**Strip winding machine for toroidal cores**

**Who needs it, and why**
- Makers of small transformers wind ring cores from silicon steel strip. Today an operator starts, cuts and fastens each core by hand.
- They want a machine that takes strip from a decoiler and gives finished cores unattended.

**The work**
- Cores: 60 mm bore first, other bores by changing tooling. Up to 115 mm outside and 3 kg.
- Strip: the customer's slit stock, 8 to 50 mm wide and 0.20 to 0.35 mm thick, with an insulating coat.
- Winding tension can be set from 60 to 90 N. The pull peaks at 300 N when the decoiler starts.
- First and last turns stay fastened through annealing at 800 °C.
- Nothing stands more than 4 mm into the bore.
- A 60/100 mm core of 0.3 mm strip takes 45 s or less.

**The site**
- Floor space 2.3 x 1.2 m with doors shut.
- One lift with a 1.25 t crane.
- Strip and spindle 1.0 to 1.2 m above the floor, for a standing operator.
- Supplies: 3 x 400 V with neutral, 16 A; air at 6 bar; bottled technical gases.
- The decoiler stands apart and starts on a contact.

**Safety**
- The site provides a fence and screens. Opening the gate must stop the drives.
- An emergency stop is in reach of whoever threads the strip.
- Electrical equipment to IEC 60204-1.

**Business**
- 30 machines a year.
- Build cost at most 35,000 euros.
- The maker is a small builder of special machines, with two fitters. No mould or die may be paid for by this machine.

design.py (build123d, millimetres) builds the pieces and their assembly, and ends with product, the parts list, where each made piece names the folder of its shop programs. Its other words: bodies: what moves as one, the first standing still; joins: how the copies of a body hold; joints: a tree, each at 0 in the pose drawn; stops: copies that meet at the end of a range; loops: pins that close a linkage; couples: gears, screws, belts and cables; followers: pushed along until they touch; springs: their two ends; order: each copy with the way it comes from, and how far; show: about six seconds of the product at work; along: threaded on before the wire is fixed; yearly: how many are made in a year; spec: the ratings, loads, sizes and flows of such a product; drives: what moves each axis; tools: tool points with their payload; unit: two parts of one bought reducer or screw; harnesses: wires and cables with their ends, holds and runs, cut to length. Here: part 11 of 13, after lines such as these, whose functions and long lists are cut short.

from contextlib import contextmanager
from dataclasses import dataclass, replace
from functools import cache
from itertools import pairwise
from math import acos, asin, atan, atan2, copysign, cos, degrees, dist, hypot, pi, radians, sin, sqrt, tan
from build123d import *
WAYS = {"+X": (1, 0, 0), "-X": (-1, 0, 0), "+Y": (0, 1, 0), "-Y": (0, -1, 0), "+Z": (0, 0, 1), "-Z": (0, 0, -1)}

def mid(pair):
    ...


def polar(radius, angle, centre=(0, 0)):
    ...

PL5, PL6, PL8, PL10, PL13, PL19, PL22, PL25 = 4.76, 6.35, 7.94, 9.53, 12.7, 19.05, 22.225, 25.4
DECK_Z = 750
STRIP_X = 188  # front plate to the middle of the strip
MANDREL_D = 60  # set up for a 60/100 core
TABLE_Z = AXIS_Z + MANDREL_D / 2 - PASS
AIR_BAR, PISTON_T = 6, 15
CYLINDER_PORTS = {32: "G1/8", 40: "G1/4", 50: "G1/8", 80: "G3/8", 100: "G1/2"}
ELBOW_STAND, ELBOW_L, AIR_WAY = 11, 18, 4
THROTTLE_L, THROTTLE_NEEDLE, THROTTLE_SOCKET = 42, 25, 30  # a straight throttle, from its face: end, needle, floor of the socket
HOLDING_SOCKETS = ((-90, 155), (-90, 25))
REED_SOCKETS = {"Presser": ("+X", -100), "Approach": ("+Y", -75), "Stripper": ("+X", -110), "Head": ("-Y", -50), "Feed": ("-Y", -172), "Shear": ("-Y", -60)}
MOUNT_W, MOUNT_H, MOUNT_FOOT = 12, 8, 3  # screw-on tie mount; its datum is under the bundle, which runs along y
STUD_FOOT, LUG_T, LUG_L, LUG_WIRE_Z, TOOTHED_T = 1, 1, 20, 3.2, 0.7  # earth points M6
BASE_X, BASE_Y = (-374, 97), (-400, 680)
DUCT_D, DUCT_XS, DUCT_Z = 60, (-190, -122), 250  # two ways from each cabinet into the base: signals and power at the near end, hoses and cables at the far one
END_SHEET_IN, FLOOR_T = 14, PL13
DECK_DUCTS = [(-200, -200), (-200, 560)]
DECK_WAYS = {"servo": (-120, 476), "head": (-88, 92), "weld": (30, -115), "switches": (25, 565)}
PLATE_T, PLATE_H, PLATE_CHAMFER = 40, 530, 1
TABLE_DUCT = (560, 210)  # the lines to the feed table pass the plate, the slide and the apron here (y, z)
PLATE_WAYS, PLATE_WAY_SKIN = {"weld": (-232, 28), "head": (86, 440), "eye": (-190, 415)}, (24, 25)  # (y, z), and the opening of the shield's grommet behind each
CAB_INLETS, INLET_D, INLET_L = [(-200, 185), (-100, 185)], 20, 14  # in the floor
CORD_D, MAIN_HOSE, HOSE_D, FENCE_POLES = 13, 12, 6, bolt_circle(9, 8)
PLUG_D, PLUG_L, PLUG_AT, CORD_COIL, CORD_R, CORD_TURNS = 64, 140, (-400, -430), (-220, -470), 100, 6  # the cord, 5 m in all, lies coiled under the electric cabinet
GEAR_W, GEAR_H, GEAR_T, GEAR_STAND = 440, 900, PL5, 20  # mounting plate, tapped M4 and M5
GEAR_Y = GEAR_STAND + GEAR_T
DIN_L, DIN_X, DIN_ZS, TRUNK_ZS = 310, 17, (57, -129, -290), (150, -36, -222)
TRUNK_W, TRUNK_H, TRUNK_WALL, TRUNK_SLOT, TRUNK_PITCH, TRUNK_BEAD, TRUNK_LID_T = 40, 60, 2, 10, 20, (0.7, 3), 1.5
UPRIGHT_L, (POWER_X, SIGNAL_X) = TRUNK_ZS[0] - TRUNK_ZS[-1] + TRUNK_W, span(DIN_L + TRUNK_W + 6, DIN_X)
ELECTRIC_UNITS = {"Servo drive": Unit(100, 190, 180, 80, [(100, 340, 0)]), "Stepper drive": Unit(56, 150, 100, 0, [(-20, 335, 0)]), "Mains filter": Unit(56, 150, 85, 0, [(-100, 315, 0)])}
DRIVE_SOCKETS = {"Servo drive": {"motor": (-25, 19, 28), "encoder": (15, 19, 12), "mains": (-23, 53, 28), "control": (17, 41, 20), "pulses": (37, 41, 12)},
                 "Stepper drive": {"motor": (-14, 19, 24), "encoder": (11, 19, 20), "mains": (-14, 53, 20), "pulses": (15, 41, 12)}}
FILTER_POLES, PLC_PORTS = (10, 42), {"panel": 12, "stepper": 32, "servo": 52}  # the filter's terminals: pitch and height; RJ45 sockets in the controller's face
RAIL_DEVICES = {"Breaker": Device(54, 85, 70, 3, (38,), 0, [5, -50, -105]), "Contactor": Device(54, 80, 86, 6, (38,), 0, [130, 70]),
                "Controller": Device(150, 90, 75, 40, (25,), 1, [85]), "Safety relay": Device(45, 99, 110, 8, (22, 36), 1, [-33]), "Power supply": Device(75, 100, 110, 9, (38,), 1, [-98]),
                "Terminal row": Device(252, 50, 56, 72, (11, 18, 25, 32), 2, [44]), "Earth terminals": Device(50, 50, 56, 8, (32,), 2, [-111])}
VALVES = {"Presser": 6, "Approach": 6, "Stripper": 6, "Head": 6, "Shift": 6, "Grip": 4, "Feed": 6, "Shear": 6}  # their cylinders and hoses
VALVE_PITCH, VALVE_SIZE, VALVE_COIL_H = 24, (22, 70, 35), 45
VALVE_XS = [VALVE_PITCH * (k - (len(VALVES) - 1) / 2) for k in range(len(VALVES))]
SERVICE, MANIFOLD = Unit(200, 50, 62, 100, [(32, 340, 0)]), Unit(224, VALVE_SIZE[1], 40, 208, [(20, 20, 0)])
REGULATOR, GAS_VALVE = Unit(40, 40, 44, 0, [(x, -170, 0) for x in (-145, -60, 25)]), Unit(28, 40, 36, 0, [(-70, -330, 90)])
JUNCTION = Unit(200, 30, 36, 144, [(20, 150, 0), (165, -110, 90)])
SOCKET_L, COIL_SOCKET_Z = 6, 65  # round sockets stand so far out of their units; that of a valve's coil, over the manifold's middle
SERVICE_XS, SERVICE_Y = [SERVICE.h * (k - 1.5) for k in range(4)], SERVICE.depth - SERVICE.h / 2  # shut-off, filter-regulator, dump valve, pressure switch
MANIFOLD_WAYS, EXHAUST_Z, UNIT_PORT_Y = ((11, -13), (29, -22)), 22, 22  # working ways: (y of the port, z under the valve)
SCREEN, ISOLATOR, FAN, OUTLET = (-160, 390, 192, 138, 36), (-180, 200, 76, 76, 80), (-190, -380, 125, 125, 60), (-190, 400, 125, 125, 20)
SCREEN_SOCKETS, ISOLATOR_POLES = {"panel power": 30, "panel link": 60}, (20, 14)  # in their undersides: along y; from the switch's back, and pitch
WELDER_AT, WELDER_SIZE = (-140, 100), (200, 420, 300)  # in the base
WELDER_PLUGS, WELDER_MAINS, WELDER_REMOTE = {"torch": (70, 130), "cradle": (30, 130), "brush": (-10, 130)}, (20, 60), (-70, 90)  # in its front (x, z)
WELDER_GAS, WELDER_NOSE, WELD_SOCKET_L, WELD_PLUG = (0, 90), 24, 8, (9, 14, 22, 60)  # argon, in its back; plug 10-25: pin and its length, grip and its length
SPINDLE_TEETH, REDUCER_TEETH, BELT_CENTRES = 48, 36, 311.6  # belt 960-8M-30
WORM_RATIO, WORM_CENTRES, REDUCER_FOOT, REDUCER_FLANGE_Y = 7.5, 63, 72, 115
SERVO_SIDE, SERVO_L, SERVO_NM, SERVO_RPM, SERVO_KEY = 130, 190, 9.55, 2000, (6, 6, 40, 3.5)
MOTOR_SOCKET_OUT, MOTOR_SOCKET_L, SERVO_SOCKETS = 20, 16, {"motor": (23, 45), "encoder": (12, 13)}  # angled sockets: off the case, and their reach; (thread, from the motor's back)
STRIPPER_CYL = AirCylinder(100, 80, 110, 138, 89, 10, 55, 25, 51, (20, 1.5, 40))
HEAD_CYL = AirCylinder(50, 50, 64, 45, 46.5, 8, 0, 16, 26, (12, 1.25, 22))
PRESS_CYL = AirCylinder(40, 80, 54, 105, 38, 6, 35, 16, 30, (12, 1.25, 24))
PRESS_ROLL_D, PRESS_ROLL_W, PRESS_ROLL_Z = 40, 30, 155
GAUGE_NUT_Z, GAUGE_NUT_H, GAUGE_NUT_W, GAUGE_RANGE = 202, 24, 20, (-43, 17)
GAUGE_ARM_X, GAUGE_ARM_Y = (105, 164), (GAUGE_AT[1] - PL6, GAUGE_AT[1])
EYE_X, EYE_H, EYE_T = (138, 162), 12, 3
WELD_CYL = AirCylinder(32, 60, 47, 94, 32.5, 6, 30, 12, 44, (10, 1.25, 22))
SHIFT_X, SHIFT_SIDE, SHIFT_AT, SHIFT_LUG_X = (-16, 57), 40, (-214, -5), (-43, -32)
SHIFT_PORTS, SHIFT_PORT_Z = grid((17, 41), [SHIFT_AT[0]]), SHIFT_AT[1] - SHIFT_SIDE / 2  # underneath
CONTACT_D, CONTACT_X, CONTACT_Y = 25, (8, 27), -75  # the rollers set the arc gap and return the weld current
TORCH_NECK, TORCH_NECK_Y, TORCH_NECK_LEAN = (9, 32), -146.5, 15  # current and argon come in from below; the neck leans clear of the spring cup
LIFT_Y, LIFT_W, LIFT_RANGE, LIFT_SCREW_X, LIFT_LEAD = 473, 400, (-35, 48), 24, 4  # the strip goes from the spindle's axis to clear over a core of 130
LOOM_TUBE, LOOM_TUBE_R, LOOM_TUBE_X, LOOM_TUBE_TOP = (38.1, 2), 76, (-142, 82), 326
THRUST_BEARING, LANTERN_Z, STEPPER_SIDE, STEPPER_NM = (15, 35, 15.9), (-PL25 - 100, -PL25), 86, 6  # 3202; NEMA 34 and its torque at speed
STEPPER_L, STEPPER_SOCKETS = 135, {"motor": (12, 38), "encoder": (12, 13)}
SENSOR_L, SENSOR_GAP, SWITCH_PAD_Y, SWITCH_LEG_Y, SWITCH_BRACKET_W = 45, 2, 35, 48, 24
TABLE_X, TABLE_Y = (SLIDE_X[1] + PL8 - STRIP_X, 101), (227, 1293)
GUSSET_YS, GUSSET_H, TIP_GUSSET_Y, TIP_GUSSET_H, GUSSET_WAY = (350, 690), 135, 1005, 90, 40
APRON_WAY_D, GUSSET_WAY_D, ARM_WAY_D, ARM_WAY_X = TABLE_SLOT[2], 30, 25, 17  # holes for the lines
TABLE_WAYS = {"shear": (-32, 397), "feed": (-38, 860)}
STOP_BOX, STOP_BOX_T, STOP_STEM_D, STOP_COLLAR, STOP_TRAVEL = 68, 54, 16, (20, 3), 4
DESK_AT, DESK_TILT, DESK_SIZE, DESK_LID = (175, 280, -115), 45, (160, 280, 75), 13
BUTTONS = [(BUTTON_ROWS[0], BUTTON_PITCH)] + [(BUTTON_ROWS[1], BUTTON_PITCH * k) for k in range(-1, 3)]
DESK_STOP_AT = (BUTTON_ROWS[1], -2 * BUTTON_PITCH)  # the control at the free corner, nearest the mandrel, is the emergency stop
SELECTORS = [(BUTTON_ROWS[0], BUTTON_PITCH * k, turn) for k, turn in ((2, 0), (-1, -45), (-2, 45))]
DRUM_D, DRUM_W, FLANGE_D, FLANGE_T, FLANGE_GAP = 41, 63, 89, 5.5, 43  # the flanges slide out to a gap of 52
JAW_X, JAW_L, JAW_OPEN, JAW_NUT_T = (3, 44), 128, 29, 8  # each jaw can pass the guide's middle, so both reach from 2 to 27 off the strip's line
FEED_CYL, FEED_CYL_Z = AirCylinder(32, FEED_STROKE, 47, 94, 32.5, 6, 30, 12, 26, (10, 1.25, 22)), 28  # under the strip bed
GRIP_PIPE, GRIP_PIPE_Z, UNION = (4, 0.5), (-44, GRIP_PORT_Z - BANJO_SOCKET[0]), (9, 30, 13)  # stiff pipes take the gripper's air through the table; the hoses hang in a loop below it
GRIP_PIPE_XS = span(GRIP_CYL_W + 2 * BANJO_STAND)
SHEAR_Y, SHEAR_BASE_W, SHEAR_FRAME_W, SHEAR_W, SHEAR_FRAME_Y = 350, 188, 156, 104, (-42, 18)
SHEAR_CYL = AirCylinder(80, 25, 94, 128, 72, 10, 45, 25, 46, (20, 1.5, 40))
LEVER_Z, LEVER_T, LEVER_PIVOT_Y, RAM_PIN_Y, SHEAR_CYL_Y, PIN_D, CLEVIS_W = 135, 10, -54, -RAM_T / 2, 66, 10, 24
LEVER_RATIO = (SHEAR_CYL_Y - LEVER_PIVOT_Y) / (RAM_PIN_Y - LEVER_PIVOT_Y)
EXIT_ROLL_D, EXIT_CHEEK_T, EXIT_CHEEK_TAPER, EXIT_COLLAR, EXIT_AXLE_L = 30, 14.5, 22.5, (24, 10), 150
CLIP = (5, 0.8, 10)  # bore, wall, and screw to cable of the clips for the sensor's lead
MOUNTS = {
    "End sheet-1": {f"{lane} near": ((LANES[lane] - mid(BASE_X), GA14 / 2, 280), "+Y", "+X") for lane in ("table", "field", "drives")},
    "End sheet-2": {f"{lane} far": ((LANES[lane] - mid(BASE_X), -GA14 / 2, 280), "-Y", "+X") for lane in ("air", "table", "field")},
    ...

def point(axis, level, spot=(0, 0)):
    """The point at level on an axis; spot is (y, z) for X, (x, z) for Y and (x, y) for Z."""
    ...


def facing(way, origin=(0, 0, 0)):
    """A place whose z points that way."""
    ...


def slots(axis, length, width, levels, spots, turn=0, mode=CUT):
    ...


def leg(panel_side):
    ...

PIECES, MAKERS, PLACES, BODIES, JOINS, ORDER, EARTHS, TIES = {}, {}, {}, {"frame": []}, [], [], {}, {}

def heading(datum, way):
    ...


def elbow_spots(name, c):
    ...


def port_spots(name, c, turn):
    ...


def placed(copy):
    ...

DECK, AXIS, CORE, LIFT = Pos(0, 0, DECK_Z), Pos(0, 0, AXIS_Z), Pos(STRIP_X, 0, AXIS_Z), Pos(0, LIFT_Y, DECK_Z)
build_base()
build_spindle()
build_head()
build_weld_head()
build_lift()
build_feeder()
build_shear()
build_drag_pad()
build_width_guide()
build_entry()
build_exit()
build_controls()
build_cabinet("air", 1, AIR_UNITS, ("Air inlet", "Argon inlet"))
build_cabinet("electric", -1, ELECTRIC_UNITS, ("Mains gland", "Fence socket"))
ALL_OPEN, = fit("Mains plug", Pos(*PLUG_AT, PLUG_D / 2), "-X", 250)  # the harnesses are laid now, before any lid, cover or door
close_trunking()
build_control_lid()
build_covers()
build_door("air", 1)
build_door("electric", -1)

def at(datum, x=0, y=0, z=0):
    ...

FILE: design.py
def air_flow(name, c):
    """From the hose's socket to the room in front of the piston."""
    room = at(PLACES[f"{name} cylinder"][0], (c.bore + c.rod) / 4, 0, (PISTON_T - c.dead) / 2 - 5)
    socket = at(elbow_spots(name, c)[0], ELBOW_L - 2, 0, ELBOW_STAND) if c in (HEAD_CYL, PRESS_CYL, SHEAR_CYL) else at(port_spots(name, c, 0)[0], z=THROTTLE_L - 2)
    return {"of": "air", "bar": AIR_BAR, "in": socket, "out": room, "bore": AIR_WAY - 1}


def turns(travel, lead):
    return sorted(360 * v / lead for v in travel)


def rolled(spindle):
    """The spindle's angle, and those of the rollers that the strip turns."""
    strip = spindle * MANDREL_D
    return {"spindle": spindle, **{name: round(strip / d) for name, d in (("entry drum", DRUM_D), ("exit roller", -EXIT_ROLL_D), ("presser roller", -PRESS_ROLL_D))}}


SPINDLE_RATIO = WORM_RATIO * SPINDLE_TEETH / REDUCER_TEETH
SPINDLE_NM = round(SERVO_NM * SPINDLE_RATIO * 0.85)
LIFT_N = round(2 * pi * 0.35 * STEPPER_NM * 1000 / LIFT_LEAD, -2)
JAW_RANGE = (-2 * JAW_X[0], JAW_OPEN)
LEVER_SWING = round(degrees(atan(SHEAR_CYL.stroke / (SHEAR_CYL_Y - LEVER_PIVOT_Y))), 2)
RAM_STROKE = round(SHEAR_CYL.stroke / LEVER_RATIO, 2)
PRESS_DOWN = PRESS_ROLL_Z - PRESS_ROLL_D / 2 - HEAD_CYL.stroke - MANDREL_D / 2 - 0.5
WELD_IN = -CONTACT_Y - CONTACT_D / 2 - MANDREL_D / 2 - 0.5
BUILD_UP = 20  # of a 60/100 core
FIRST_WRAP = 540  # the second layer then lies under the torch, on the middle of a jaw
WOUND = 2160
TAIL_END, PRESSER_TO_TORCH = 10, 90  # strip that is left beyond the last tacks; the angle between the two
TAIL_HELD = WOUND + round(degrees((SHEAR_Y - TAIL_END) / (MANDREL_D / 2 + BUILD_UP)))  # the tail's end is about to pass the presser
CUT_N, STRIP_PULL_N = 7000, 300  # strip 50 x 0.35; it is wound with 50 to 100 N, and the pull peaks when the decoiler starts
CORE_SLIDE_N = 2400  # to push the tightest core off, at a friction of 0.15
THREAD_LIFT, CLEAR_LIFT = -5, 44  # the table aims the tip just under the slot, and lifts the edge shoe over the core


# ---------------------------------------------------------------- wiring and hoses: sizes and tables, all
WIRE_DS = {0.34: 1.6, 0.5: 1.7, 1.5: 3, 2.5: 3.7, 4: 4.2, 16: 7.3}  # over the insulation, for each mm2
PLUG_LS = {"M8": 30, "M12": 40, "M23": 64, "RJ45": 22, "pluggable": 10, "ferrule": 5}  # how far each stands out of its socket
ANGLED_PLUG = (18, 5.5)  # M8: to the axis of its cable, and from there to its end
CABLES = {"cord": ("5x2.5 rubber cable", CORD_D), "welder": ("4x2.5 cable", 9.6), "servo": ("4x1.5 screened cable", 8.5), "stepper": ("5x1 screened cable", 8.2),
          "pairs": ("8x0.14 screened twisted cable", 5.4), "link": ("slim Cat6 screened cable", 3.8), "sensor": ("4x0.25 cable", 4.8), "moving sensor": ("4x0.25 robot cable", 4.8),
          "thin": ("4x0.14 robot cable", 3.9), "valves": ("12x0.25 cable", 7.4), "reeds": ("17x0.14 cable", 6.6), "desk": ("18x0.34 robot cable", 9.5), "fan": ("2x0.34 cable", 4.6),
          "torch": ("flex TIG power and gas cable", TORCH_NECK[0]), 4: ("PU hose 4x2.5", 4), HOSE_D: ("PU hose 6x4", HOSE_D), MAIN_HOSE: ("PU hose 12x8", MAIN_HOSE)}
# the colour of each pin of a round connector: 3 to 5 poles, 8 poles (DIN 47100, as in the desk's cable too), 12 and 17 poles
PAIRED = ["white-green", "brown-green", "white-yellow", "yellow-brown", "white-grey"]
FEW_POLES = ["brown", "white", "blue", "black", "grey"]
DIN_COLOURS = ["white", "brown", "green", "yellow", "grey", "pink", "blue", "red", "black", "violet", "grey-pink", "red-blue", *PAIRED]
MANY_POLES = ["brown", "blue", "white", "green", "pink", "yellow", "black", "grey", "red", "violet", "grey-pink", "red-blue", *PAIRED]
PHASES, EARTH = {"L1": "brown", "L2": "black", "L3": "grey"}, "green-yellow"
MAINS_A, SERVO_A, WELDER_A, STEPPER_A, LIFT_A, SUPPLY_A, WELD_A = 12, 6, 6, 2, 6, 1, 45  # weld: tacks of 100 A for a fifth of the time
COIL_A, SIGNAL_A, FEED_A = 0.1, 0.01, 1.5
# Four limited outputs of 2 A divide the 24 V. The terminal row has a way for each signal, over a bar each for +24V, 0V and the screens.
COILS = [*[f"{name} valve" for name in VALVES], "Stripper return"]
REEDS = {name: [f"{name} out", f"{name} in"] for name in VALVES if name != "Grip"}
REED_NETS = [net for pair in REEDS.values() for net in pair]
SAFE_PAIRS = {name: [f"{name} {k} {way}" for k in (1, 2) for way in ("test", "back")] for name in ("Fence", "Table stop", "Desk stop")}
DOOR_NETS, DECOILER, WELD_NETS = ["Door 1", "Door 2"], ["Decoiler a", "Decoiler b"], ["Trigger", "Arc on", "Current set", "Analogue ground", "Current read"]
BUTTON_NETS, SELECTOR_NETS = ["Reset", "Cut", "Jog", "Stop", "Start"], [["Auto", "Hand"], ["Table up", "Table down"], ["Presser up", "Presser down"]]
DESK_NETS = [*BUTTON_NETS, *[net for pair in SELECTOR_NETS for net in pair]]
ROW = ["Feed", "Return", *DOOR_NETS, *SAFE_PAIRS["Fence"], *DECOILER, *["Spare"] * 6, "Index", "Diameter", "Lift low", "Lift high", "Pressure", "Dump", "Argon", *WELD_NETS,
       *COILS, *REED_NETS, "Strip", *SAFE_PAIRS["Table stop"], *SAFE_PAIRS["Desk stop"], *DESK_NETS, "Fan"]
BARS = {"PE": 0, "0V": 1, "+24V": 2}  # their tiers
INPUTS = ["Index", "Diameter", "Lift low", "Lift high", "Pressure", "Arc on", "Current read", *REED_NETS, "Strip", *DESK_NETS[1:]]
OUTPUTS = [*DECOILER, "Argon", "Trigger", "Current set", "Analogue ground", *COILS]
SAFE_INPUTS = [*DOOR_NETS, *[net for pair in SAFE_PAIRS.values() for net in pair]]
# Each device on the rails: its copy, and its terminals on top and underneath, from -x and from the top tier down
DEVICES = {**{f"Q{k}": (f"Breaker-{k}", ["1", "3", "5"], ["2", "4", "6"]) for k in (1, 2, 3)},
           **{f"K{k}": (f"Contactor-{k}", ["1", "3", "5", "7", "21", "A1"], ["2", "4", "6", "8", "22", "A2"]) for k in (1, 2)},
           "G1": ("Power supply-1", ["PE", "N", "L"], ["0Va", "0Vb", "0Vc", "0Vd", "0Ve", "V1", "V2", "V3", "V4"]),
           "A1": ("Controller-1", ["Ready", *OUTPUTS], ["L+", "M", "FE", *INPUTS]),
           "A2": ("Safety relay-1", ["K1+", "K1-", "K2+", "K2-", "STO1", "STO2", "STO-", "Ready", "Check out", "Check back", "Dump", "Reset"], ["A1", "A2", *SAFE_INPUTS]),
           "XE": ("Earth terminals-1", ["cord", "filter", "welder", "servo", "stepper", "supply", "0V", "control"], ["cabinet", "frame"])}
ELECTRIC_GEAR, AIR_GEAR = PLACES["Electric plate"][0], PLACES["Air plate"][0]
CYLINDERS = {"Presser": PRESS_CYL, "Approach": WELD_CYL, "Stripper": STRIPPER_CYL, "Head": HEAD_CYL, "Feed": FEED_CYL, "Shear": SHEAR_CYL}
VALVE_X = dict(zip(VALVES, VALVE_XS))
TRUNK_SLOTS = [DIN_X + TRUNK_PITCH * k for k in range(-7, 8)]
TIED_FROM = 150  # a longer leg of three lines or more is bound with ties
EASE, CORNER = 1.5, 5  # a bent leg is cut so much longer; a dressed one saves so much in each square corner
POWER_LEVEL, LINK_LEVEL, CONTROL_LEVEL = 47, 38, 25  # over the plate, in the trunking
LOOP_L, PRESSER_LOOP_L, SHIFT_LOOP_L, GRIP_LOOP_L = 495, 275, 330, 330  # free lengths that move
TORCH_LOOP_L, CRADLE_LOOP_L, EYE_LOOP_L, DOOR_STRAP_L, LID_LOOP_L = 305, 370, 235, 280, 150
HARNESSES = []


# ---------------------------------------------------------------- wiring and hoses: how a harness is put together
@dataclass
class Leg:
    """From one end or hold to the next. If it is given no length, it is as long as a smooth curve along its points."""

    start: str
    points: list
    stop: str
    length: float
    more: dict


class Harness:
    """Its legs make a tree, through which each wire and cable finds its way."""

    def __init__(self, name, after=ALL_OPEN):
        self.name, self.after, self.ends, self.holds, self.legs, self.wires, self.cables, self.lines = name, after, {}, {}, [], [], [], []
        HARNESSES.append(self)

    def end(self, name, copy, by, way, origin, axes=Pos(), **more):
        """way and origin: of the socket's mouth, in that copy's own axes, or in axes that are set in these."""
        spot = placed(copy) * axes * facing(way, origin)
        self.ends[name] = {"on": copy, "by": by, "at": at(spot), "out": heading(spot, "+Z"), "row": heading(spot, "+X"), **more}
        return name

    def terminal(self, name, on, pin, spot):
        """One more wire entry of a row that takes ferrules."""
        end = self.ends.setdefault(name, {"on": on, "by": "ferrule", "out": heading(spot, "+Z"), "row": heading(spot, "+X"), "pins": {}})
        end["pins"][pin] = at(spot)
        end["at"] = [mid((min(values), max(values))) for values in zip(*end["pins"].values())]
        return f"{name}.{pin}"

    def lug(self, name):
        stud, lug = EARTHS[name]
        return self.end(name, lug, "ring M6", "+X", (LUG_L, 0, LUG_WIRE_Z), on=stud, drawn=lug)

    def strip(self, name, where, along, **more):
        self.ends[name] = {"by": "strip", "at": where, "along": along, **more}
        return name

    def fork(self, name, where, along):
        self.holds[name] = {"at": where, "along": WAYS.get(along, along)}
        return name

    def grip(self, name, by, way, origin):
        spot = placed(by) * facing(way, origin)
        self.holds[name] = {"by": by, "at": at(spot), "along": heading(spot, "+Z")}
        return name

    def sleeved(self, side, k, dx, dz, *via):
        """From a cabinet's wall to the first hold in the base, a sleeve keeps the loom from chafing. Gives the sleeve's beginning."""
        name = self.fork(f"{'far' if side > 0 else 'near'} wall", (DUCT_XS[k] + dx, BASE_Y[side > 0], DUCT_Z + dz), "+Y")
        self.run(name, *via, cover="sleeve")
        return name

    def run(self, start, *via, **more):
        """Names are ends, holds and ties; between them stand points, and a number if the free length is set."""
        points, length = [], 0
        for item in via:
            if isinstance(item, str):
                self.holds.update({name: {"tie": TIES[name][0], "at": at(TIES[name][1]), "along": heading(TIES[name][1], "+Y")} for name in (start, item) if name in TIES})
                self.legs.append(Leg(start, points, item, length, more))
                start, points, length = item, [], 0
            elif isinstance(item, (int, float)):
                length = item
            else:
                points.append(item)

    def wire(self, net, a, b, mm2, colour, amps=0):
        self.wires.append([net, a, b, f"{mm2} mm2 {colour}", amps])
        self.lines.append((a.split(".")[0], b.split(".")[0], WIRE_DS[mm2]))

    def cable(self, kind, a, b, cores=None, **more):
        what, d = CABLES[kind]
        self.cables.append({"kind": what, "d": d, "from": a, "to": b, **({"cores": cores} if cores else {}), **more})
        self.lines.append((a, b, d))

    def row_pin(self, name, net, way):
        """Underneath the terminal row: a signal's own way, or a bar under the way that is named."""
        k = ROW.index(way if net in BARS else net)
        pin = f"{k + 1} {net}" if net in BARS else str(k + 1)
        self.terminal(name, "Terminal row-1", pin, entry("Terminal row-1", -1, k, BARS.get(net, -1)))
        return pin

    def field_cable(self, kind, name, far, nets, colours=FEW_POLES, amps=SIGNAL_A):
        """From the terminal row; nets: of each pin at its far end."""
        way = next(net for net in nets if net and net not in BARS)
        self.cable(kind, name, far, [[net, self.row_pin(name, net, way), str(k), colours[k - 1], COIL_A if net in BARS else amps] for k, net in enumerate(nets, 1) if net])

    def passes(self, start, stop, behind=None):
        """The ends and holds between two ends."""
        if start == stop:
            return [stop]
        for leg in self.legs:
            for a, b in ((leg.start, leg.stop), (leg.stop, leg.start)):
                if a == start and b != behind and (rest := self.passes(b, stop, a)):
                    return [start, *rest]
        return []

    def leaves(self, name, toward):
        """Where a free length begins, and the way that it sets out."""
        node = self.ends.get(name) or self.holds[name]
        where = Vector(node["at"])
        if "exit" in node:
            return where + Vector(node["out"]) * ANGLED_PLUG[0] + Vector(node["exit"]) * ANGLED_PLUG[1], Vector(node["exit"])
        if "out" in node:
            return where + Vector(node["out"]) * (0 if "drawn" in node else PLUG_LS.get(node["by"].split()[0], 0)), Vector(node["out"])
        chord, along = (Vector(toward) - where).normalized(), Vector(node["along"])
        return where, chord if len(node) == 2 else along * (1 if along.dot(chord) > 0 else -1)

    def measure(self, leg):
        first, last = ((self.ends.get(name) or self.holds[name])["at"] for name in (leg.start, leg.stop))
        (a, out), (b, back) = self.leaves(leg.start, [*leg.points, last][0]), self.leaves(leg.stop, [first, *leg.points][-1])
        points = [a, *map(Vector, leg.points), b]
        chords = [end - start for start, end in pairwise(points)]
        if leg.more.keys() & {"dressed", "in"}:
            return round(sum(chord.length for chord in chords) - CORNER * sum(abs(u.get_angle(v)) / 90 for u, v in pairwise(chords)))
        ways = [out, *[u / u.dot(u) + v / v.dot(v) for u, v in pairwise(chords)], -back]
        curve = sum(Spline(*ends, tangents=tangents).length for ends, tangents in zip(pairwise(points), pairwise(ways)))
        return round(curve + min(EASE, curve - (b - a).length))

    def form(self):
        lines, runs = [(self.passes(a, b), d) for a, b, d in self.lines], []
        for name in self.holds.keys() & TIES:  # the bundle lies on its mount
            bundle = [d for way, d in lines if name in way]
            self.holds[name]["at"] = at(TIES[name][1], z=(1.2 if len(bundle) > 1 else 1) * hypot(*bundle) / 2)
        for leg in self.legs:
            length, count = leg.length or self.measure(leg), sum(leg.start in way and leg.stop in way for way, _ in lines)
            runs.append({"via": [leg.start, length, *leg.points, leg.stop], **(leg.more or ({"cover": "ties"} if length > TIED_FROM and count > 2 else {}))})
        return {"name": self.name, "after": self.after, "ends": self.ends, "holds": self.holds, "runs": runs, "wires": self.wires, "cables": self.cables}


class Panel(Harness):
    """It lies in the trunking, with an upright as its stem. Each wire leaves by the slot that is nearest its terminal."""

    def __init__(self, name, upright, level, bend=0):
        """bend: a wire parts from the bundle so far before its slot."""
        super().__init__(name)
        self.upright, self.level, self.bend, self.drops = upright, level, copysign(bend, upright), {}

    def drop(self, name, trunk, x, *points):
        """That end is reached from this place in one of the three trunkings."""
        self.drops.setdefault(trunk, {}).setdefault(x, {})[name] = points
        return name

    def pin(self, address):
        """Such as "K1.A1"; "X1" is the top of the terminal row."""
        tag, pin = address.split(".")
        if tag == "X1":
            copy, side, pole, tier = "Terminal row-1", 1, ROW.index(pin), {"Feed": BARS["+24V"], "Return": BARS["0V"]}.get(pin, -1)
            pin = str(pole + 1)
        elif tag in DEVICES:
            copy, top, bottom = DEVICES[tag]
            side, index = (1, top.index(pin)) if pin in top else (-1, bottom.index(pin))
            under, pole = divmod(index, device_of(copy).poles)
            tier = -1 - under
        else:
            return address
        spot = entry(copy, side, pole, tier)
        x, y, _ = (ELECTRIC_GEAR.inverse() * spot).position
        slot, trunk = min(TRUNK_SLOTS, key=lambda u: abs(u - x)), device_of(copy).rail + (side < 0)
        name = f"{tag} {'top' if side > 0 else 'bottom'} {TRUNK_SLOTS.index(slot) + 1}"
        self.drop(name, trunk, slot, gear(slot, TRUNK_ZS[trunk] - side * TRUNK_W / 2, y - GEAR_Y))
        return self.terminal(name, copy, pin, spot)

    def link(self, net, a, b, mm2, colour, amps=0):
        self.wire(net, self.pin(a), self.pin(b), mm2, colour, amps)

    def drive_plug(self, name, drive, socket, by, **more):
        x, y, _ = DRIVE_SOCKETS[drive][socket]
        slot = min(TRUNK_SLOTS, key=lambda u: abs(u - x - ELECTRIC_UNITS[drive].places[0][0]))
        return self.drop(drive_plug(self, name, drive, socket, by, **more), 0, slot, gear(slot, TRUNK_ZS[0] + TRUNK_W / 2, y))

    def form(self):
        stem = None
        for trunk, slots in sorted(self.drops.items()):
            last = None
            for x in sorted({self.upright, *slots}, key=lambda x: abs(x - self.upright)):
                name = self.fork(f"trunk {trunk + 1} at {x:g}", gear(x if x == self.upright else x + self.bend, TRUNK_ZS[trunk], self.level), "+X")
                if last:
                    self.run(last, name, **({"dressed": True} if last == stem else {"in": f"Trunking-{trunk + 1}"}))
                elif stem:
                    self.run(stem, name, **{"in": f"Upright trunking-{1 + (self.upright == SIGNAL_X)}"})
                stem, last = stem if last else name, name
                for end, points in slots.get(x, {}).items():
                    self.run(name, *points, end)
        for name in [name for name in self.holds if name.startswith("trunk")]:
            self.corner(name)
        return super().form()

    def corner(self, name):
        """Where only two legs meet, they are one."""
        legs = [leg for leg in self.legs if name in (leg.start, leg.stop)]
        if len(legs) == 2:
            (a, before), (b, after) = ((leg.start, leg.points) if leg.stop == name else (leg.stop, leg.points[::-1]) for leg in legs)
            self.legs, more = [leg for leg in self.legs if leg not in legs], max(legs, key=self.measure).more
            self.run(a, *before, self.holds.pop(name)["at"], *after[::-1], b, **(more or {"dressed": True}))

def gear(x, z, over, plate=ELECTRIC_GEAR):
    """A point so far over a mounting plate."""
    return at(plate, x, GEAR_Y + over, z)


def air_gear(x, z, over):
    return gear(x, z, over, AIR_GEAR)


def device_of(copy):
    return RAIL_DEVICES[copy.rsplit("-", 1)[0]]


def entry(copy, side, pole, tier):
    """Where a wire goes into a device on a rail."""
    device = device_of(copy)
    return placed(copy) * facing("+Z" if side > 0 else "-Z", (device.w * ((pole + 0.5) / device.poles - 0.5), device.tiers[tier], side * device.h / 2))


def drive_plug(harness, name, drive, socket, by, **more):
    return harness.end(name, f"{drive}-1", by, "-Z", (*DRIVE_SOCKETS[drive][socket][:2], -ELECTRIC_UNITS[drive].h / 2), **more)


def sensor_plug(harness, name, copy, by="M12 4", **more):
    return harness.end(name, copy, by, "-Z", (0, 0, -SENSOR_L), **more)


def copy_at(piece, spot):
    """The copy of a piece that stands nearest that place."""
    return f"{piece}-{1 + min(range(len(PLACES[piece])), key=lambda k: (PLACES[piece][k].position - spot.position).length)}"


def push_in_end(harness, name, spot, hose=HOSE_D):
    return harness.end(name, copy_at(f"Push-in {hose} G1/8", spot), "fitting", "+Z", (0, 0, ELBOW_L))


def regulator_end(harness, name, k, side):
    return push_in_end(harness, name, PLACES["Air regulator"][k] * Pos(0, UNIT_PORT_Y, side * REGULATOR.h / 2))


def valve_end(harness, name, port):
    """port: 0 leads to the front of that cylinder, and 1 to its rear."""
    spot = PLACES["Valve manifold"][0] * Pos(VALVE_X[name], MANIFOLD_WAYS[1 - port][0], -MANIFOLD.h / 2)
    return push_in_end(harness, f"{name} valve {port + 1}", spot, VALVES[name])


def elbow_end(harness, label, name, port, socket=0):
    """socket: 0 takes the cylinder's hose, and 1 the pilot line."""
    c, turns = CYLINDERS[name], HOLDING_SOCKETS[port]
    copy = copy_at(f"{('Check', 'Branch')[port]} elbow {CYLINDER_PORTS[c.bore]}", elbow_spots(name, c)[port])
    return harness.end(label, copy, "fitting", "+X", (ELBOW_L, 0, ELBOW_STAND), Rot(0, 0, turns[0] - turns[socket]))


def cylinder_ends(harness, name):
    """The front and the rear hose's end."""
    c, labels = CYLINDERS.get(name), [f"{name} front", f"{name} rear"]
    if c in (HEAD_CYL, PRESS_CYL, SHEAR_CYL):
        return [elbow_end(harness, label, name, port) for port, label in enumerate(labels)]
    spots, port = (port_spots(name, c, 0), CYLINDER_PORTS[c.bore]) if c else ([CORE * Pos(*spot, SHIFT_PORT_Z) for spot in SHIFT_PORTS], "M5")
    return [harness.end(label, copy_at(f"Straight throttle {port}", spot), "fitting", "+Z", (0, 0, THROTTLE_L)) for label, spot in zip(labels, spots)]


def reed_lead(harness, name, way):
    """From a cylinder's switches to the second junction box. way: where the cable leaves the plug on the cylinder, if that is an angled one."""
    plug, far = harness.end(f"{name} reeds", "Junction box-2", "M8 4", "+Y", (VALVE_X[name], JUNCTION.depth + SOCKET_L, 0), keyed="numbered sleeves"), f"{name} switches"
    if name in CYLINDERS:
        side, z = REED_SOCKETS[name]
        harness.end(far, f"{name} cylinder-1", "M8 4", "+Z", (0, 0, CYLINDERS[name].side / 2 + SOCKET_L), facing(side, (0, 0, z)))
    else:
        harness.end(far, f"{name} cylinder-1", "M8 4", "+X", (SHIFT_X[1] + SOCKET_L, *SHIFT_AT))
    if way:
        harness.ends[far].update(exit=WAYS[way], row=tuple(Vector(harness.ends[far]["out"]).cross(Vector(WAYS[way]))))
    harness.cable("thin", plug, far, same_pins(["+24V", REEDS[name][1], "0V", REEDS[name][0]]))
    return plug


def same_pins(nets, colours=FEW_POLES, amps=SIGNAL_A):
    return [[net, str(k), str(k), colours[k - 1], amps] for k, net in enumerate(nets, 1) if net]


def duct(side, k, dx=0, dz=0):
    """From a cabinet into the base, so far off the middle of that way."""
    wall = BASE_Y[side > 0]
    return [(DUCT_XS[k] + dx, wall + side * y, DUCT_Z + dz) for y in (GEAR_STAND / 2, -END_SHEET_IN)]


def deck_way(spot):
    """Upward."""
    return [(*spot, z) for z in (DECK_Z - PL25, DECK_Z)]


def plate_way(name):
    """Out of the hood."""
    y, z = PLATE_WAYS[name]
    return [(x, y, DECK_Z + z) for x in (-PLATE_T - PL19, -5)]


def hangers(lane, *numbers):
    return [f"{lane} {k}" for k in numbers]


# ---------------------------------------------------------------- wiring and hoses: the harnesses, all
# The points of a run only tell the fitter where to lead it; it is held at the names. A cable's screen is clamped in its plug's shell.
def switch_poles(harness, name, side):
    for k, net in enumerate([*PHASES, "N"]):
        spot = facing("+Z" if side > 0 else "-Z", (ISOLATOR_POLES[0] - ISOLATOR[4], ISOLATOR_POLES[1] * (k - 1.5), side * ISOLATOR[3] / 2))
        harness.terminal(name, "Main switch-1", net, placed("Main switch-1") * spot * Rot(0, 0, 90))
    return name


def filter_pole(side, net):
    x = FILTER_POLES[0] * (["PE", "N", *PHASES].index(net) - 2)
    return placed("Mains filter-1") * facing("+Z" if side > 0 else "-Z", (x, FILTER_POLES[1], side * ELECTRIC_UNITS["Mains filter"].h / 2))


def lay_mains():
    """Only the main switch's lower terminals stay live when it is off. The earth core is the longest, and pulls out last."""
    h, cores = Panel("Mains cord", POWER_X, POWER_LEVEL), {**PHASES, "N": "blue", "PE": EARTH}
    h.end("plug", ALL_OPEN, "lead", "+X", (0, 0, 0))
    h.strip("jacket", at(TIES["upper cord tie"][1], 0, 0, CORD_D / 2)[:2] + [690], WAYS["+Z"])
    h.cable("cord", "plug", "jacket", [[net, net, net, colour, MAINS_A * (net in PHASES)] for net, colour in cores.items()])
    coil = [(*polar(CORD_R, 90 - 45 * k, CORD_COIL), CORD_D / 2 + CORD_D * k / 12) for k in range(8 * CORD_TURNS + 1)]
    h.run("plug", *coil, (-130, -420, 55), (-105, -520, 45), (-100, -582, 90), h.grip("gland", "Mains gland-1", "+Z", (0, 0, -6)))
    h.run("gland", "lower cord tie", "upper cord tie", "jacket")
    h.run("jacket", switch_poles(h, "Q0 line", -1))
    for net in [*PHASES, "N"]:
        h.wire(net, f"jacket.{net}", f"Q0 line.{net}", 2.5, cores[net], MAINS_A if net in PHASES else STEPPER_A + SUPPLY_A)
    h.run("jacket", (-56, -568, 725), (-54, -525, 715), h.drop("earth core", 1, POWER_X, gear(POWER_X - 25, -26, POWER_LEVEL), gear(-232, -22, 72)))
    h.wire("PE", "jacket.PE", h.pin("XE.cord"), 2.5, EARTH)

    h = Harness("Filter feed")
    h.run(switch_poles(h, "Q0 load", 1), (-120, -550, 1010), (-160, -500, 1100), (-195, -470, 1095), "filter", cover="sleeve")
    for net in [*PHASES, "N"]:
        h.wire(f"{net} switched", f"Q0 load.{net}", h.terminal("filter", "Mains filter-1", net, filter_pole(1, net)), 2.5, "black" if net in PHASES else "blue", MAINS_A if net in PHASES else STEPPER_A + SUPPLY_A)


def lay_power():
    """Q1 feeds the servo and Q2 the weld supply; Q3, with two phases and neutral, the 24 V supply and the stepper drive. A terminal with two wires takes a twin ferrule."""
    h, lines, loads = Panel("Power wiring", POWER_X, POWER_LEVEL), "135", "246"
    for nets in (["PE", "N"], list(PHASES)):
        name = f"filter {nets[0]}"
        for net in nets:
            h.terminal(name, "Mains filter-1", net, filter_pole(-1, net))
        slot = TRUNK_SLOTS[1 + (nets[0] == "L1")]
        h.drop(name, 0, slot, gear(slot, TRUNK_ZS[0] + TRUNK_W / 2, FILTER_POLES[1]))
    h.drive_plug("servo mains", "Servo drive", "mains", "pluggable 7.62 4", keyed="coding pins")
    h.drive_plug("stepper mains", "Stepper drive", "mains", "pluggable 5.08 3")
    h.drop(h.strip("welder jacket", gear(-168, -265, MOUNT_H + CABLES["welder"][1] / 2), WAYS["+Z"]), 2, POWER_X)
    h.end("welder", "Weld supply-1", "lead", "-Y", point("Y", -WELDER_SIZE[1] / 2 - WELDER_NOSE, WELDER_MAINS))
    h.run("welder jacket", "weld mains", gear(-169, -345, 30), gear(-170, -392, 20), h.sleeved(-1, 1, -10, -8, "welder"))
    h.cable("welder", "welder jacket", "welder", [*[[f"{net} welder", net, net, colour, WELDER_A] for net, colour in PHASES.items()], ["PE", "PE", "PE", EARTH, 0]])
    for k, ((net, colour), line, load) in enumerate(zip(PHASES.items(), lines, loads), 1):
        h.link(f"{net} filtered", f"filter L1.{net}", f"Q2.{line}", 2.5, "black", MAINS_A)
        h.link(f"{net} filtered", f"Q2.{line}", f"Q1.{line}", 2.5, "black", SERVO_A)
        h.link(f"{net} Q1", f"Q1.{load}", f"K1.{line}", 1.5, "black", SERVO_A)
        h.link(f"{net} servo", f"K1.{load}", f"servo mains.{k}", 1.5, "black", SERVO_A)
        h.link(f"{net} Q2", f"Q2.{load}", f"K2.{line}", 2.5, "black", WELDER_A)
        h.link(f"{net} welder", f"K2.{load}", f"welder jacket.{net}", 2.5, colour, WELDER_A)
    for net, a, b, mm2, colour, amps in (
            ("L1 filtered", "Q1.1", "Q3.1", 2.5, "black", SUPPLY_A), ("L2 filtered", "Q1.3", "Q3.3", 2.5, "black", STEPPER_A), ("N filtered", "filter PE.N", "Q3.5", 2.5, "blue", STEPPER_A + SUPPLY_A),
            ("L1 Q3", "Q3.2", "G1.L", 1.5, "black", SUPPLY_A), ("N Q3", "Q3.6", "G1.N", 1.5, "blue", SUPPLY_A), ("L2 Q3", "Q3.4", "K1.7", 1.5, "black", STEPPER_A),
            ("L2 stepper", "K1.8", "stepper mains.1", 1.5, "black", STEPPER_A), ("N Q3", "Q3.6", "stepper mains.2", 1.5, "blue", STEPPER_A)):
        h.link(net, a, b, mm2, colour, amps)
    for pole, to, mm2 in (("filter", "filter PE.PE", 2.5), ("welder", "welder jacket.PE", 2.5), ("servo", "servo mains.4", 2.5), ("stepper", "stepper mains.3", 1.5), ("supply", "G1.PE", 1.5)):
        h.link("PE", f"XE.{pole}", to, mm2, EARTH)


def panel_plug(h, name, by):
    """The touch panel's leads leave by the open top of the power upright."""
    h.run(h.drop("panel leads", 0, POWER_X, gear(POWER_X - 5, 185, h.level + 15), gear(-230, 215, 85)), h.end(name, "Touch panel-1", by, "-Z", (10 - SCREEN[4], SCREEN_SOCKETS[name], -SCREEN[3] / 2)))
    return name


def lay_control():
    """The stops, the fence's gate and the cabinet's door each open two channels of the safety relay. K2, the air and Ready drop at once;
    the controller then halts the lift and brakes the servo in 0.3 s, and the delayed outputs drop K1, which feeds both drives, and the servo's torque after 0.5 s."""
    h = Panel("Control wiring", SIGNAL_X, CONTROL_LEVEL, 6)
    h.drive_plug("servo control", "Servo drive", "control", "pluggable 3.81 5")
    panel_plug(h, "panel power", "pluggable 5.08 2")
    for net, a, b in (("+24V control", "G1.V1", "A1.L+"), ("0V", "G1.0Vb", "A1.M"), ("+24V control", "G1.V1", "panel power.1"), ("0V", "G1.0Vb", "panel power.2"),
                      ("+24V servo", "G1.V2", "servo control.1"), ("0V", "G1.0Vc", "servo control.2"), ("+24V", "G1.V3", "X1.Feed"), ("0V", "G1.0Vd", "X1.Return"),
                      ("+24V safety", "G1.V4", "A2.A1"), ("0V", "G1.0Ve", "A2.A2")):
        h.link(net, a, b, 0.5, "blue" if net != "0V" else "blue-white", FEED_A)
    h.link("0V>PE", "G1.0Va", "XE.0V", 1.5, EARTH)
    h.link("PE", "A1.FE", "XE.control", 1.5, EARTH)
    for tag, nets in (("A1", INPUTS + OUTPUTS), ("A2", [*SAFE_INPUTS, "Dump", "Reset"])):
        for net in nets:
            h.link(net, f"{tag}.{net}", f"X1.{net}", 0.5, "orange" if net in DECOILER else "blue", COIL_A if net in (*COILS, "Argon", "Dump") else SIGNAL_A)
    for a, b in (("K1+", "K1.A1"), ("K1-", "K1.A2"), ("K2+", "K2.A1"), ("K2-", "K2.A2"), ("STO1", "servo control.3"), ("STO2", "servo control.4"), ("STO-", "servo control.5"),
                 ("Ready", "A1.Ready"), ("Check out", "K1.22"), ("Check back", "K2.22")):
        h.link(a, f"A2.{a}", b, 0.5, "blue", 2 * COIL_A if a[0] == "K" else SIGNAL_A)
    h.link("Check", "K1.21", "K2.21", 0.5, "blue", SIGNAL_A)

    h, plc = Panel("Data links", SIGNAL_X, LINK_LEVEL, 15), RAIL_DEVICES["Controller"]
    far = {"panel": panel_plug(h, "panel link", "RJ45"), "stepper": h.drive_plug("stepper link", "Stepper drive", "pulses", "RJ45"),
           "servo": h.drive_plug("servo link", "Servo drive", "pulses", "RJ45", keyed="numbered sleeves")}
    for name, x in PLC_PORTS.items():
        port, u, z = h.end(f"{name} port", "Controller-1", "RJ45", "+Y", (x, plc.depth, -plc.h / 8), keyed="numbered sleeves"), plc.xs[0] + x, DIN_ZS[plc.rail]
        h.drop(port, 1, u, gear(u, z + 70, 45), gear(u, z + 53, 70), gear(u, z + 45, 110), gear(u, z + 15, 126))
        h.cable("link", port, far[name])


def lay_drives():
    h = Harness("Motor cables")
    for name, case, side, length, look, sockets, plugs in (("servo", "Servo case-1", SERVO_SIDE, SERVO_L, 1, SERVO_SOCKETS, ("M23 6", "M12 8")),
                                                           ("stepper", "Stepper case-1", STEPPER_SIDE, STEPPER_L, -1, STEPPER_SOCKETS, ("M12 power 5", "M12 8"))):
        for (socket, (_, level)), by in zip(sockets.items(), plugs):
            h.end(f"{name} {socket}", case, by, "+Y" if look > 0 else "-Y", (-side / 2 - MOTOR_SOCKET_OUT, look * MOTOR_SOCKET_L, level - length))
    drive_plug(h, "servo out", "Servo drive", "motor", "pluggable 7.62 4", keyed="coding pins")
    drive_plug(h, "servo feedback", "Servo drive", "encoder", "RJ45", keyed="green boot")
    drive_plug(h, "stepper out", "Stepper drive", "motor", "pluggable 5.08 5")
    drive_plug(h, "stepper feedback", "Stepper drive", "encoder", "pluggable 3.81 6")
    h.cable("servo", "servo out", "servo motor", [["U", "1", "1", "brown", SERVO_A], ["V", "2", "2", "black", SERVO_A], ["W", "3", "6", "grey", SERVO_A], ["PE", "4", "3", EARTH, 0]])
    h.cable("stepper", "stepper out", "stepper motor", [*same_pins(["A+", "A-", "B+", "B-"], amps=LIFT_A), ["PE", "5", "5", EARTH, 0]])
    h.cable("pairs", "servo feedback", "servo encoder", same_pins(["Servo 0V", "Servo +5V", "Data+", "Data-", "Clock+", "Clock-"], DIN_COLOURS, COIL_A))
    h.cable("pairs", "stepper feedback", "stepper encoder", same_pins(["Lift 0V", "Lift +5V", "Track A+", "Track A-", "Track B+", "Track B-"], DIN_COLOURS, COIL_A))
    for name in ("servo", "stepper"):
        h.run(f"{name} out", f"{name} tie")
        h.run(f"{name} feedback", f"{name} tie")
    h.run("servo tie", "stepper tie", gear(-165, 188, 18), gear(-200, 162, 18), *hangers("edge", 1, 2, 3), gear(-197, -335, 30), gear(-189, -381, 15),
          h.sleeved(-1, 1, 8, 6, (-108, -342, 305), "drives near"))
    h.run("drives near", (-100, -335, 525), *hangers("drives", 1, 2, 3, 4), (-106, 482, 575), (-115, 488, 630),
          h.fork("servo riser", (*DECK_WAYS["servo"], 700), "+Z"), "servo motor")
    h.run("servo riser", "servo encoder")
    h.run("drives 3", "stepper motor")
    h.run("drives 3", "stepper encoder")


def comb(h, tie, over, *names):
    """The cables rise one after the other from a tie under the terminal row."""
    (x, _, z), last = MOUNTS["Electric plate"][tie][0], tie
    for name in names:
        u = (ELECTRIC_GEAR.inverse() * Pos(h.ends[name]["at"])).position.X
        if name != names[-1] and u - 45 > x + 15:
            h.run(last, last := h.fork(f"comb for {name}", gear(u - 45, z, over), "+X"))
        h.run(last, name)


def lay_field():
    h = Harness("Field cables")
    for name, k, nets in (("index", 1, [None, "0V", "Index"]), ("lift low", 2, ["Lift low", "0V"]), ("lift high", 3, ["Lift high", "0V"])):
        h.field_cable("sensor", "X1 sensors", sensor_plug(h, name, f"Proximity switch-{k}", keyed="numbered sleeves"), ["+24V", *nets])
    h.field_cable("thin", "X1 sensors", h.end("eye lead", "Diameter eye-1", "lead", "-Z", (EYE_X[1] - 5, GAUGE_ARM_Y[1] - EYE_T / 2, GAUGE_NUT_Z - EYE_H / 2)), ["+24V", None, "0V", "Diameter"])
    top = SERVICE.h / 2 + VALVE_COIL_H + SOCKET_L
    h.field_cable("sensor", "X1 air", h.end("pressure", "Air service unit-1", "M12 4", "+Z", (SERVICE_XS[3], SERVICE_Y, top)), ["+24V", None, "0V", "Pressure"])
    h.field_cable("sensor", "X1 air", h.end("dump", "Air service unit-1", "M8 4", "+Z", (SERVICE_XS[2], SERVICE_Y, top)), [None, None, "0V", "Dump"], amps=COIL_A)
    h.field_cable("sensor", "X1 air", h.end("argon", "Argon valve-1", "M8 4", "+X", (GAS_VALVE.w / 2 + SOCKET_L, GAS_VALVE.depth + VALVE_COIL_H / 2, 0)), [None, None, "0V", "Argon"], amps=COIL_A)
    h.field_cable("pairs", "X1 weld", h.end("remote", "Weld supply-1", "M12 8", "-Y", point("Y", -WELDER_SIZE[1] / 2 - SOCKET_L, WELDER_REMOTE)), [*WELD_NETS, None, "0V", "PE"], DIN_COLOURS)
    for k, (name, poles, nets, amps) in enumerate((("valves", 12, [None, "0V", *COILS], COIL_A), ("reeds", 17, ["+24V", "0V", *REED_NETS], SIGNAL_A)), 1):
        h.field_cable(name, f"X1 {name}", h.end(name, f"Junction box-{k}", f"M12 {poles}", "+X", (JUNCTION.w / 2 + SOCKET_L, UNIT_PORT_Y, 0)), nets, MANY_POLES, amps)
    comb(h, "field comb", 18, "X1 sensors", "X1 air", "X1 weld", "X1 valves", "X1 reeds")
    h.run("field comb", gear(-95, -392, 8), duct(-1, 0, -4, 8)[0], h.fork("base", duct(-1, 0, -4, 8)[1], "+Y"), "remote")
    h.run("base", (-178, -342, 300), "field near", (-145, -335, 528), *hangers("field", 1, 2, 3, 4))
    h.run("field 1", (-160, -208, 585), (-190, -200, 720), (-185, -215, 850), "near post tip", (-245, -225, 1010), (-315, -200, 1065), "index")
    h.run("near post tip", (-180, -205, 1012), (-135, -162, 1075), (-100, -178, 1152), *plate_way("eye"), (20, -168, 1165), "eye", EYE_LOOP_L, (50, -108, 1170), (130, -100, 1185), "eye lead")
    h.run("field 4", (-130, 520, 575), (-40, 562, 640), *deck_way(DECK_WAYS["switches"]), "lower switch tie", h.fork("lift switches", (13, 611, 990), "+Z"), (21, 614, 1032), "lift low")
    h.run("lift switches", "upper switch tie", (19, 614, 1143), "lift high")
    h.run("field 4", (-145, 600, 535), "field far", (-128, 625, 300), *duct(1, 1, 0, 5)[::-1], h.fork("air cabinet way", air_gear(182, -385, 28), "+Y"), air_gear(198, -345, 32), *hangers("side", 1, 2, 3, 4))
    h.run("air cabinet way", air_gear(172, -330, 36), "reeds")
    h.run("air cabinet way", air_gear(150, -385, 65), air_gear(90, -385, 55), "argon lead", air_gear(-25, -402, 32), air_gear(-62, -402, 55), "argon")
    h.run("side 3", air_gear(198, 135, 20), "valves")
    h.run("side 4", air_gear(190, 440, 26), air_gear(135, 482, SERVICE_Y), "pressure")
    h.run("side 4", air_gear(185, 450, 16), air_gear(95, 482, 18), "dump")

    h = Harness("Guard leads")
    h.field_cable("sensor", "X1 door", sensor_plug(h, "door", "Door switch-1"), ["+24V", DOOR_NETS[0], "0V", DOOR_NETS[1]])
    h.run("door", (-70, -560, 550), "door lead", (-75, -520, 330), (-160, -500, 275), (-222, -462, 285), "X1 door")
    h = Harness("Fence leads")
    poles = {str(k): at(placed("Fence socket-1"), *spot, INLET_L + 5) for k, spot in enumerate(FENCE_POLES, 1)}
    h.run(h.end("socket", "Fence socket-1", "solder", "+Z", (0, 0, INLET_L + 5), pins=poles), "X1 fence", cover="sleeve")
    for k, net in enumerate([*SAFE_PAIRS["Fence"], *DECOILER, "+24V", "0V"], 1):
        h.wire(net, f"X1 fence.{h.row_pin('X1 fence', net, DECOILER[0])}", f"socket.{k}", 0.5, "orange" if net in DECOILER else "blue", COIL_A)
    h = Harness("Fan lead")
    h.end("fan", "Filter fan-1", "lead", "-X", (-FAN[4], 8 - FAN[2] / 2, 8 - FAN[3] / 2))
    h.cable("fan", "X1 fan", "fan", [[net, h.row_pin("X1 fan", net, "Fan"), str(k), colour, 2 * COIL_A] for k, (net, colour) in enumerate((("+24V", "red"), ("0V", "black")), 1)])
    h.run("fan", "X1 fan")


def lay_desk(h):
    """The lid's wires have slack, so that it can be lifted off and wired."""
    desk, level, nets = placed("Control box-1"), DESK_SIZE[2] - 33, ["+24V", *SAFE_PAIRS["Desk stop"], *DESK_NETS]
    colours = dict(zip(nets, DIN_COLOURS))
    h.field_cable("desk", "X1 desk", h.strip("desk jacket", at(TIES["desk floor"][1], 0, -14, CABLES["desk"][1] / 2), heading(desk, "-Y"), body="table"), nets, DIN_COLOURS)
    controls = [*[(f"Push button-{k}", spot, {"13": "+24V", "14": net}) for k, (spot, net) in enumerate(zip(BUTTONS, BUTTON_NETS), 1)],
                *[(f"Selector-{k}", spot, {"13": "+24V", "14": a, "24": b}) for k, (spot, (a, b)) in enumerate(zip(SELECTORS, SELECTOR_NETS), 1)],
                ("Desk stop-1", DESK_STOP_AT, dict(zip(("11", "12", "21", "22"), SAFE_PAIRS["Desk stop"])))]
    last, feed = None, "desk jacket.1"
    for copy, (x, y, *_), pins in sorted(controls, key=lambda control: control[1][1]):
        fork, side = f"lid at {y}", 1 if x < 0 else -1
        if fork != last:
            h.fork(fork, at(desk, 0, y, level), heading(desk, "+Y"))
            h.run(*((last, fork) if last else ("desk jacket", LID_LOOP_L, at(desk, 20, -118, 15), at(desk, -20, -122, 14), at(desk, -28, -122, 34), at(desk, -5, -115, level), fork)))
        last = fork
        h.run(fork, copy)
        for k, (pin, net) in enumerate(pins.items()):
            address = h.terminal(copy, copy, pin, desk * facing("+X" if side > 0 else "-X", (x + side * 10, y + 4 * (k - (len(pins) - 1) / 2), level)))
            h.wire(net, feed if net == "+24V" else f"desk jacket.{nets.index(net) + 1}", address, 0.34, colours[net], SIGNAL_A)
            feed = address if net == "+24V" else feed
    arm_x = STRIP_X + ARM_WAY_X
    h.run("near gusset", (133, 306, 992), (arm_x - 30, DESK_AT[1] + 2, 982), (arm_x + 2, DESK_AT[1], 951), (arm_x + 40, DESK_AT[1], 928), (330, DESK_AT[1] + 6, 927),
          h.fork("desk way", at(desk, 0, 0, -4), heading(desk * Rot(25, 20, 0), "+Z")), at(desk, 10, -32, 19), "desk floor", "desk jacket")
    h.run(h.lug("apron for desk"), (100, 395, 955), "near gusset")
    h.run("desk way", at(desk, 5, 18, 14), h.lug("desk"))
    h.wire("PE", "apron for desk.1", "desk.1", 4, EARTH)

def lay_table():
    """Cables and hoses meet under the deck, roll in a loop in the hood, and pass the plate in the loom tube."""
    h, (duct_y, duct_z) = Harness("Table loom"), (TABLE_DUCT[0], DECK_Z + TABLE_DUCT[1])
    h.field_cable("moving sensor", "X1 table", sensor_plug(h, "strip", "Proximity switch-4"), ["+24V", None, "0V", "Strip"])
    h.field_cable("moving sensor", "X1 table", h.end("stop", "Emergency stop-1", "M12 4", "-X", (-STOP_BOX_T / 2 - SOCKET_L, 0, -STOP_BOX / 2)), SAFE_PAIRS["Table stop"])
    lay_desk(h)
    h.run("X1 desk", "table comb 2", "table comb 1", gear(-70, -420, 24), gear(-100, -414, 14), h.sleeved(-1, 0, 0, -13, (-195, -335, 290), "table near"))
    h.run("table near", (-190, -335, 525), *hangers("table", 1, 2, 3, 4), (-195, 530, 575), h.fork("riser", (*DECK_DUCTS[1], 660), "+Z"))
    h.run("X1 table", "table comb 2")
    ends = {"Grip": [h.end(f"Grip {k}", f"Union-{k}", "fitting", "-Z", (0, 0, UNION[2] - UNION[1])) for k in (2, 1)], "Feed": cylinder_ends(h, "Feed"), "Shear": cylinder_ends(h, "Shear")}
    for name, pair in ends.items():
        for port, far in enumerate(pair):
            h.run(valve := valve_end(h, name, port), "upper table tie")
            h.cable(VALVES[name], valve, far)
    for name, way in (("Feed", "-Z"), ("Shear", "+Y")):
        h.run(reed_lead(h, name, way), air_gear(140, -215, 90), air_gear(122, -255, 35), "lower table tie")
    h.run("upper table tie", "lower table tie", air_gear(122, -345, 28), air_gear(123, -385, 15), h.sleeved(1, 0, 13, 3, (-182, 625, 305), "table far"))
    h.run("table far", (-196, 590, 560), "riser", (-208, duct_y, DECK_Z), (-260, duct_y, 795), "loop post root", "loop post tip")
    inner, outer = (h.grip(name, copy_at("Loom bush", Pos(where)), "+Z", (0, 0, -5)) for name, where in (("tube top", (LOOM_TUBE_X[0], duct_y, DECK_Z + LOOM_TUBE_TOP)), ("tube mouth", (LOOM_TUBE_X[1], duct_y, duct_z))))
    bend = [(x, duct_y, z) for x, z in (polar(LOOM_TUBE_R, turn, (LOOM_TUBE_X[0] + LOOM_TUBE_R, duct_z + LOOM_TUBE_R)) for turn in (180, 225, 270))]
    h.run("loop post tip", LOOP_L, (-323, duct_y, 1110), (-296, duct_y, 1180), (-232, duct_y, 1206), (-168, duct_y, 1180), inner, cover="braid")
    h.run(inner, *bend, outer)
    h.run(h.lug("frame for table"), (-228, 595, 765), (-255, 575, 790), (-305, 563, 815), "loop post root")
    h.run(outer, (115, 545, 945), (105, 525, 915), h.lug("apron for table"))
    h.wire("PE", "frame for table.1", "apron for table.1", 4, EARTH)
    near_gusset, far_gusset = ((STRIP_X + TABLE_X[0] + GUSSET_WAY, y, TABLE_Z - PL19 - GUSSET_WAY) for y in GUSSET_YS)
    h.run(outer, (118, 545, 964), (125, 512, 974), "near apron", h.fork("near gusset", near_gusset, "-Y"))
    clips = [h.grip(f"clip {k}", f"Cable clip-{k}", "+Y", (CLIP[2], 0, -CLIP[0] / 2 - CLIP[1])) for k in (1, 2)]
    h.run("near gusset", (160, 295, 1002), *clips, (180, 170, 1005), (187, 142, 1001), "strip")
    shear_x, shear_y = STRIP_X + TABLE_WAYS["shear"][0], TABLE_WAYS["shear"][1]
    h.run("near apron", (118, 403, 990), (shear_x - 4, shear_y, TABLE_Z - PL19), (shear_x - 4, shear_y, 1100), "shear", (149, 420, 1230), h.fork("crown", (140, 474, 1268), "+Z"), (142, 474, 1302), "Shear front")
    h.run("crown", (132, 474, 1390), "Shear rear")
    h.run("crown", (122, 462, 1338), "Shear switches")
    h.run(outer, (120, 580, 968), "far apron", far_gusset, "stop apron", (120, 775, 992), "stop")
    h.run("stop apron", (120, 765, 960), (165, 735, 950), (187, 706, 978), "Feed front")
    h.run("stop apron", "end apron", (130, 865, 965), (178, 888, 975), "Feed rear")
    h.run("end apron", (125, 852, 995), (STRIP_X + TABLE_WAYS["feed"][0] - 5, TABLE_WAYS["feed"][1], TABLE_Z - PL19), "Feed switches")
    h.run(outer, (112, 575, 950), "grip")
    for k, x in enumerate(GRIP_PIPE_XS, 1):
        h.run("grip", GRIP_LOOP_L + 25 * (k - 1), (105, 585, 855), (STRIP_X + x - 15, 545, 830), (STRIP_X + x, 510, 900), f"Grip {k}")
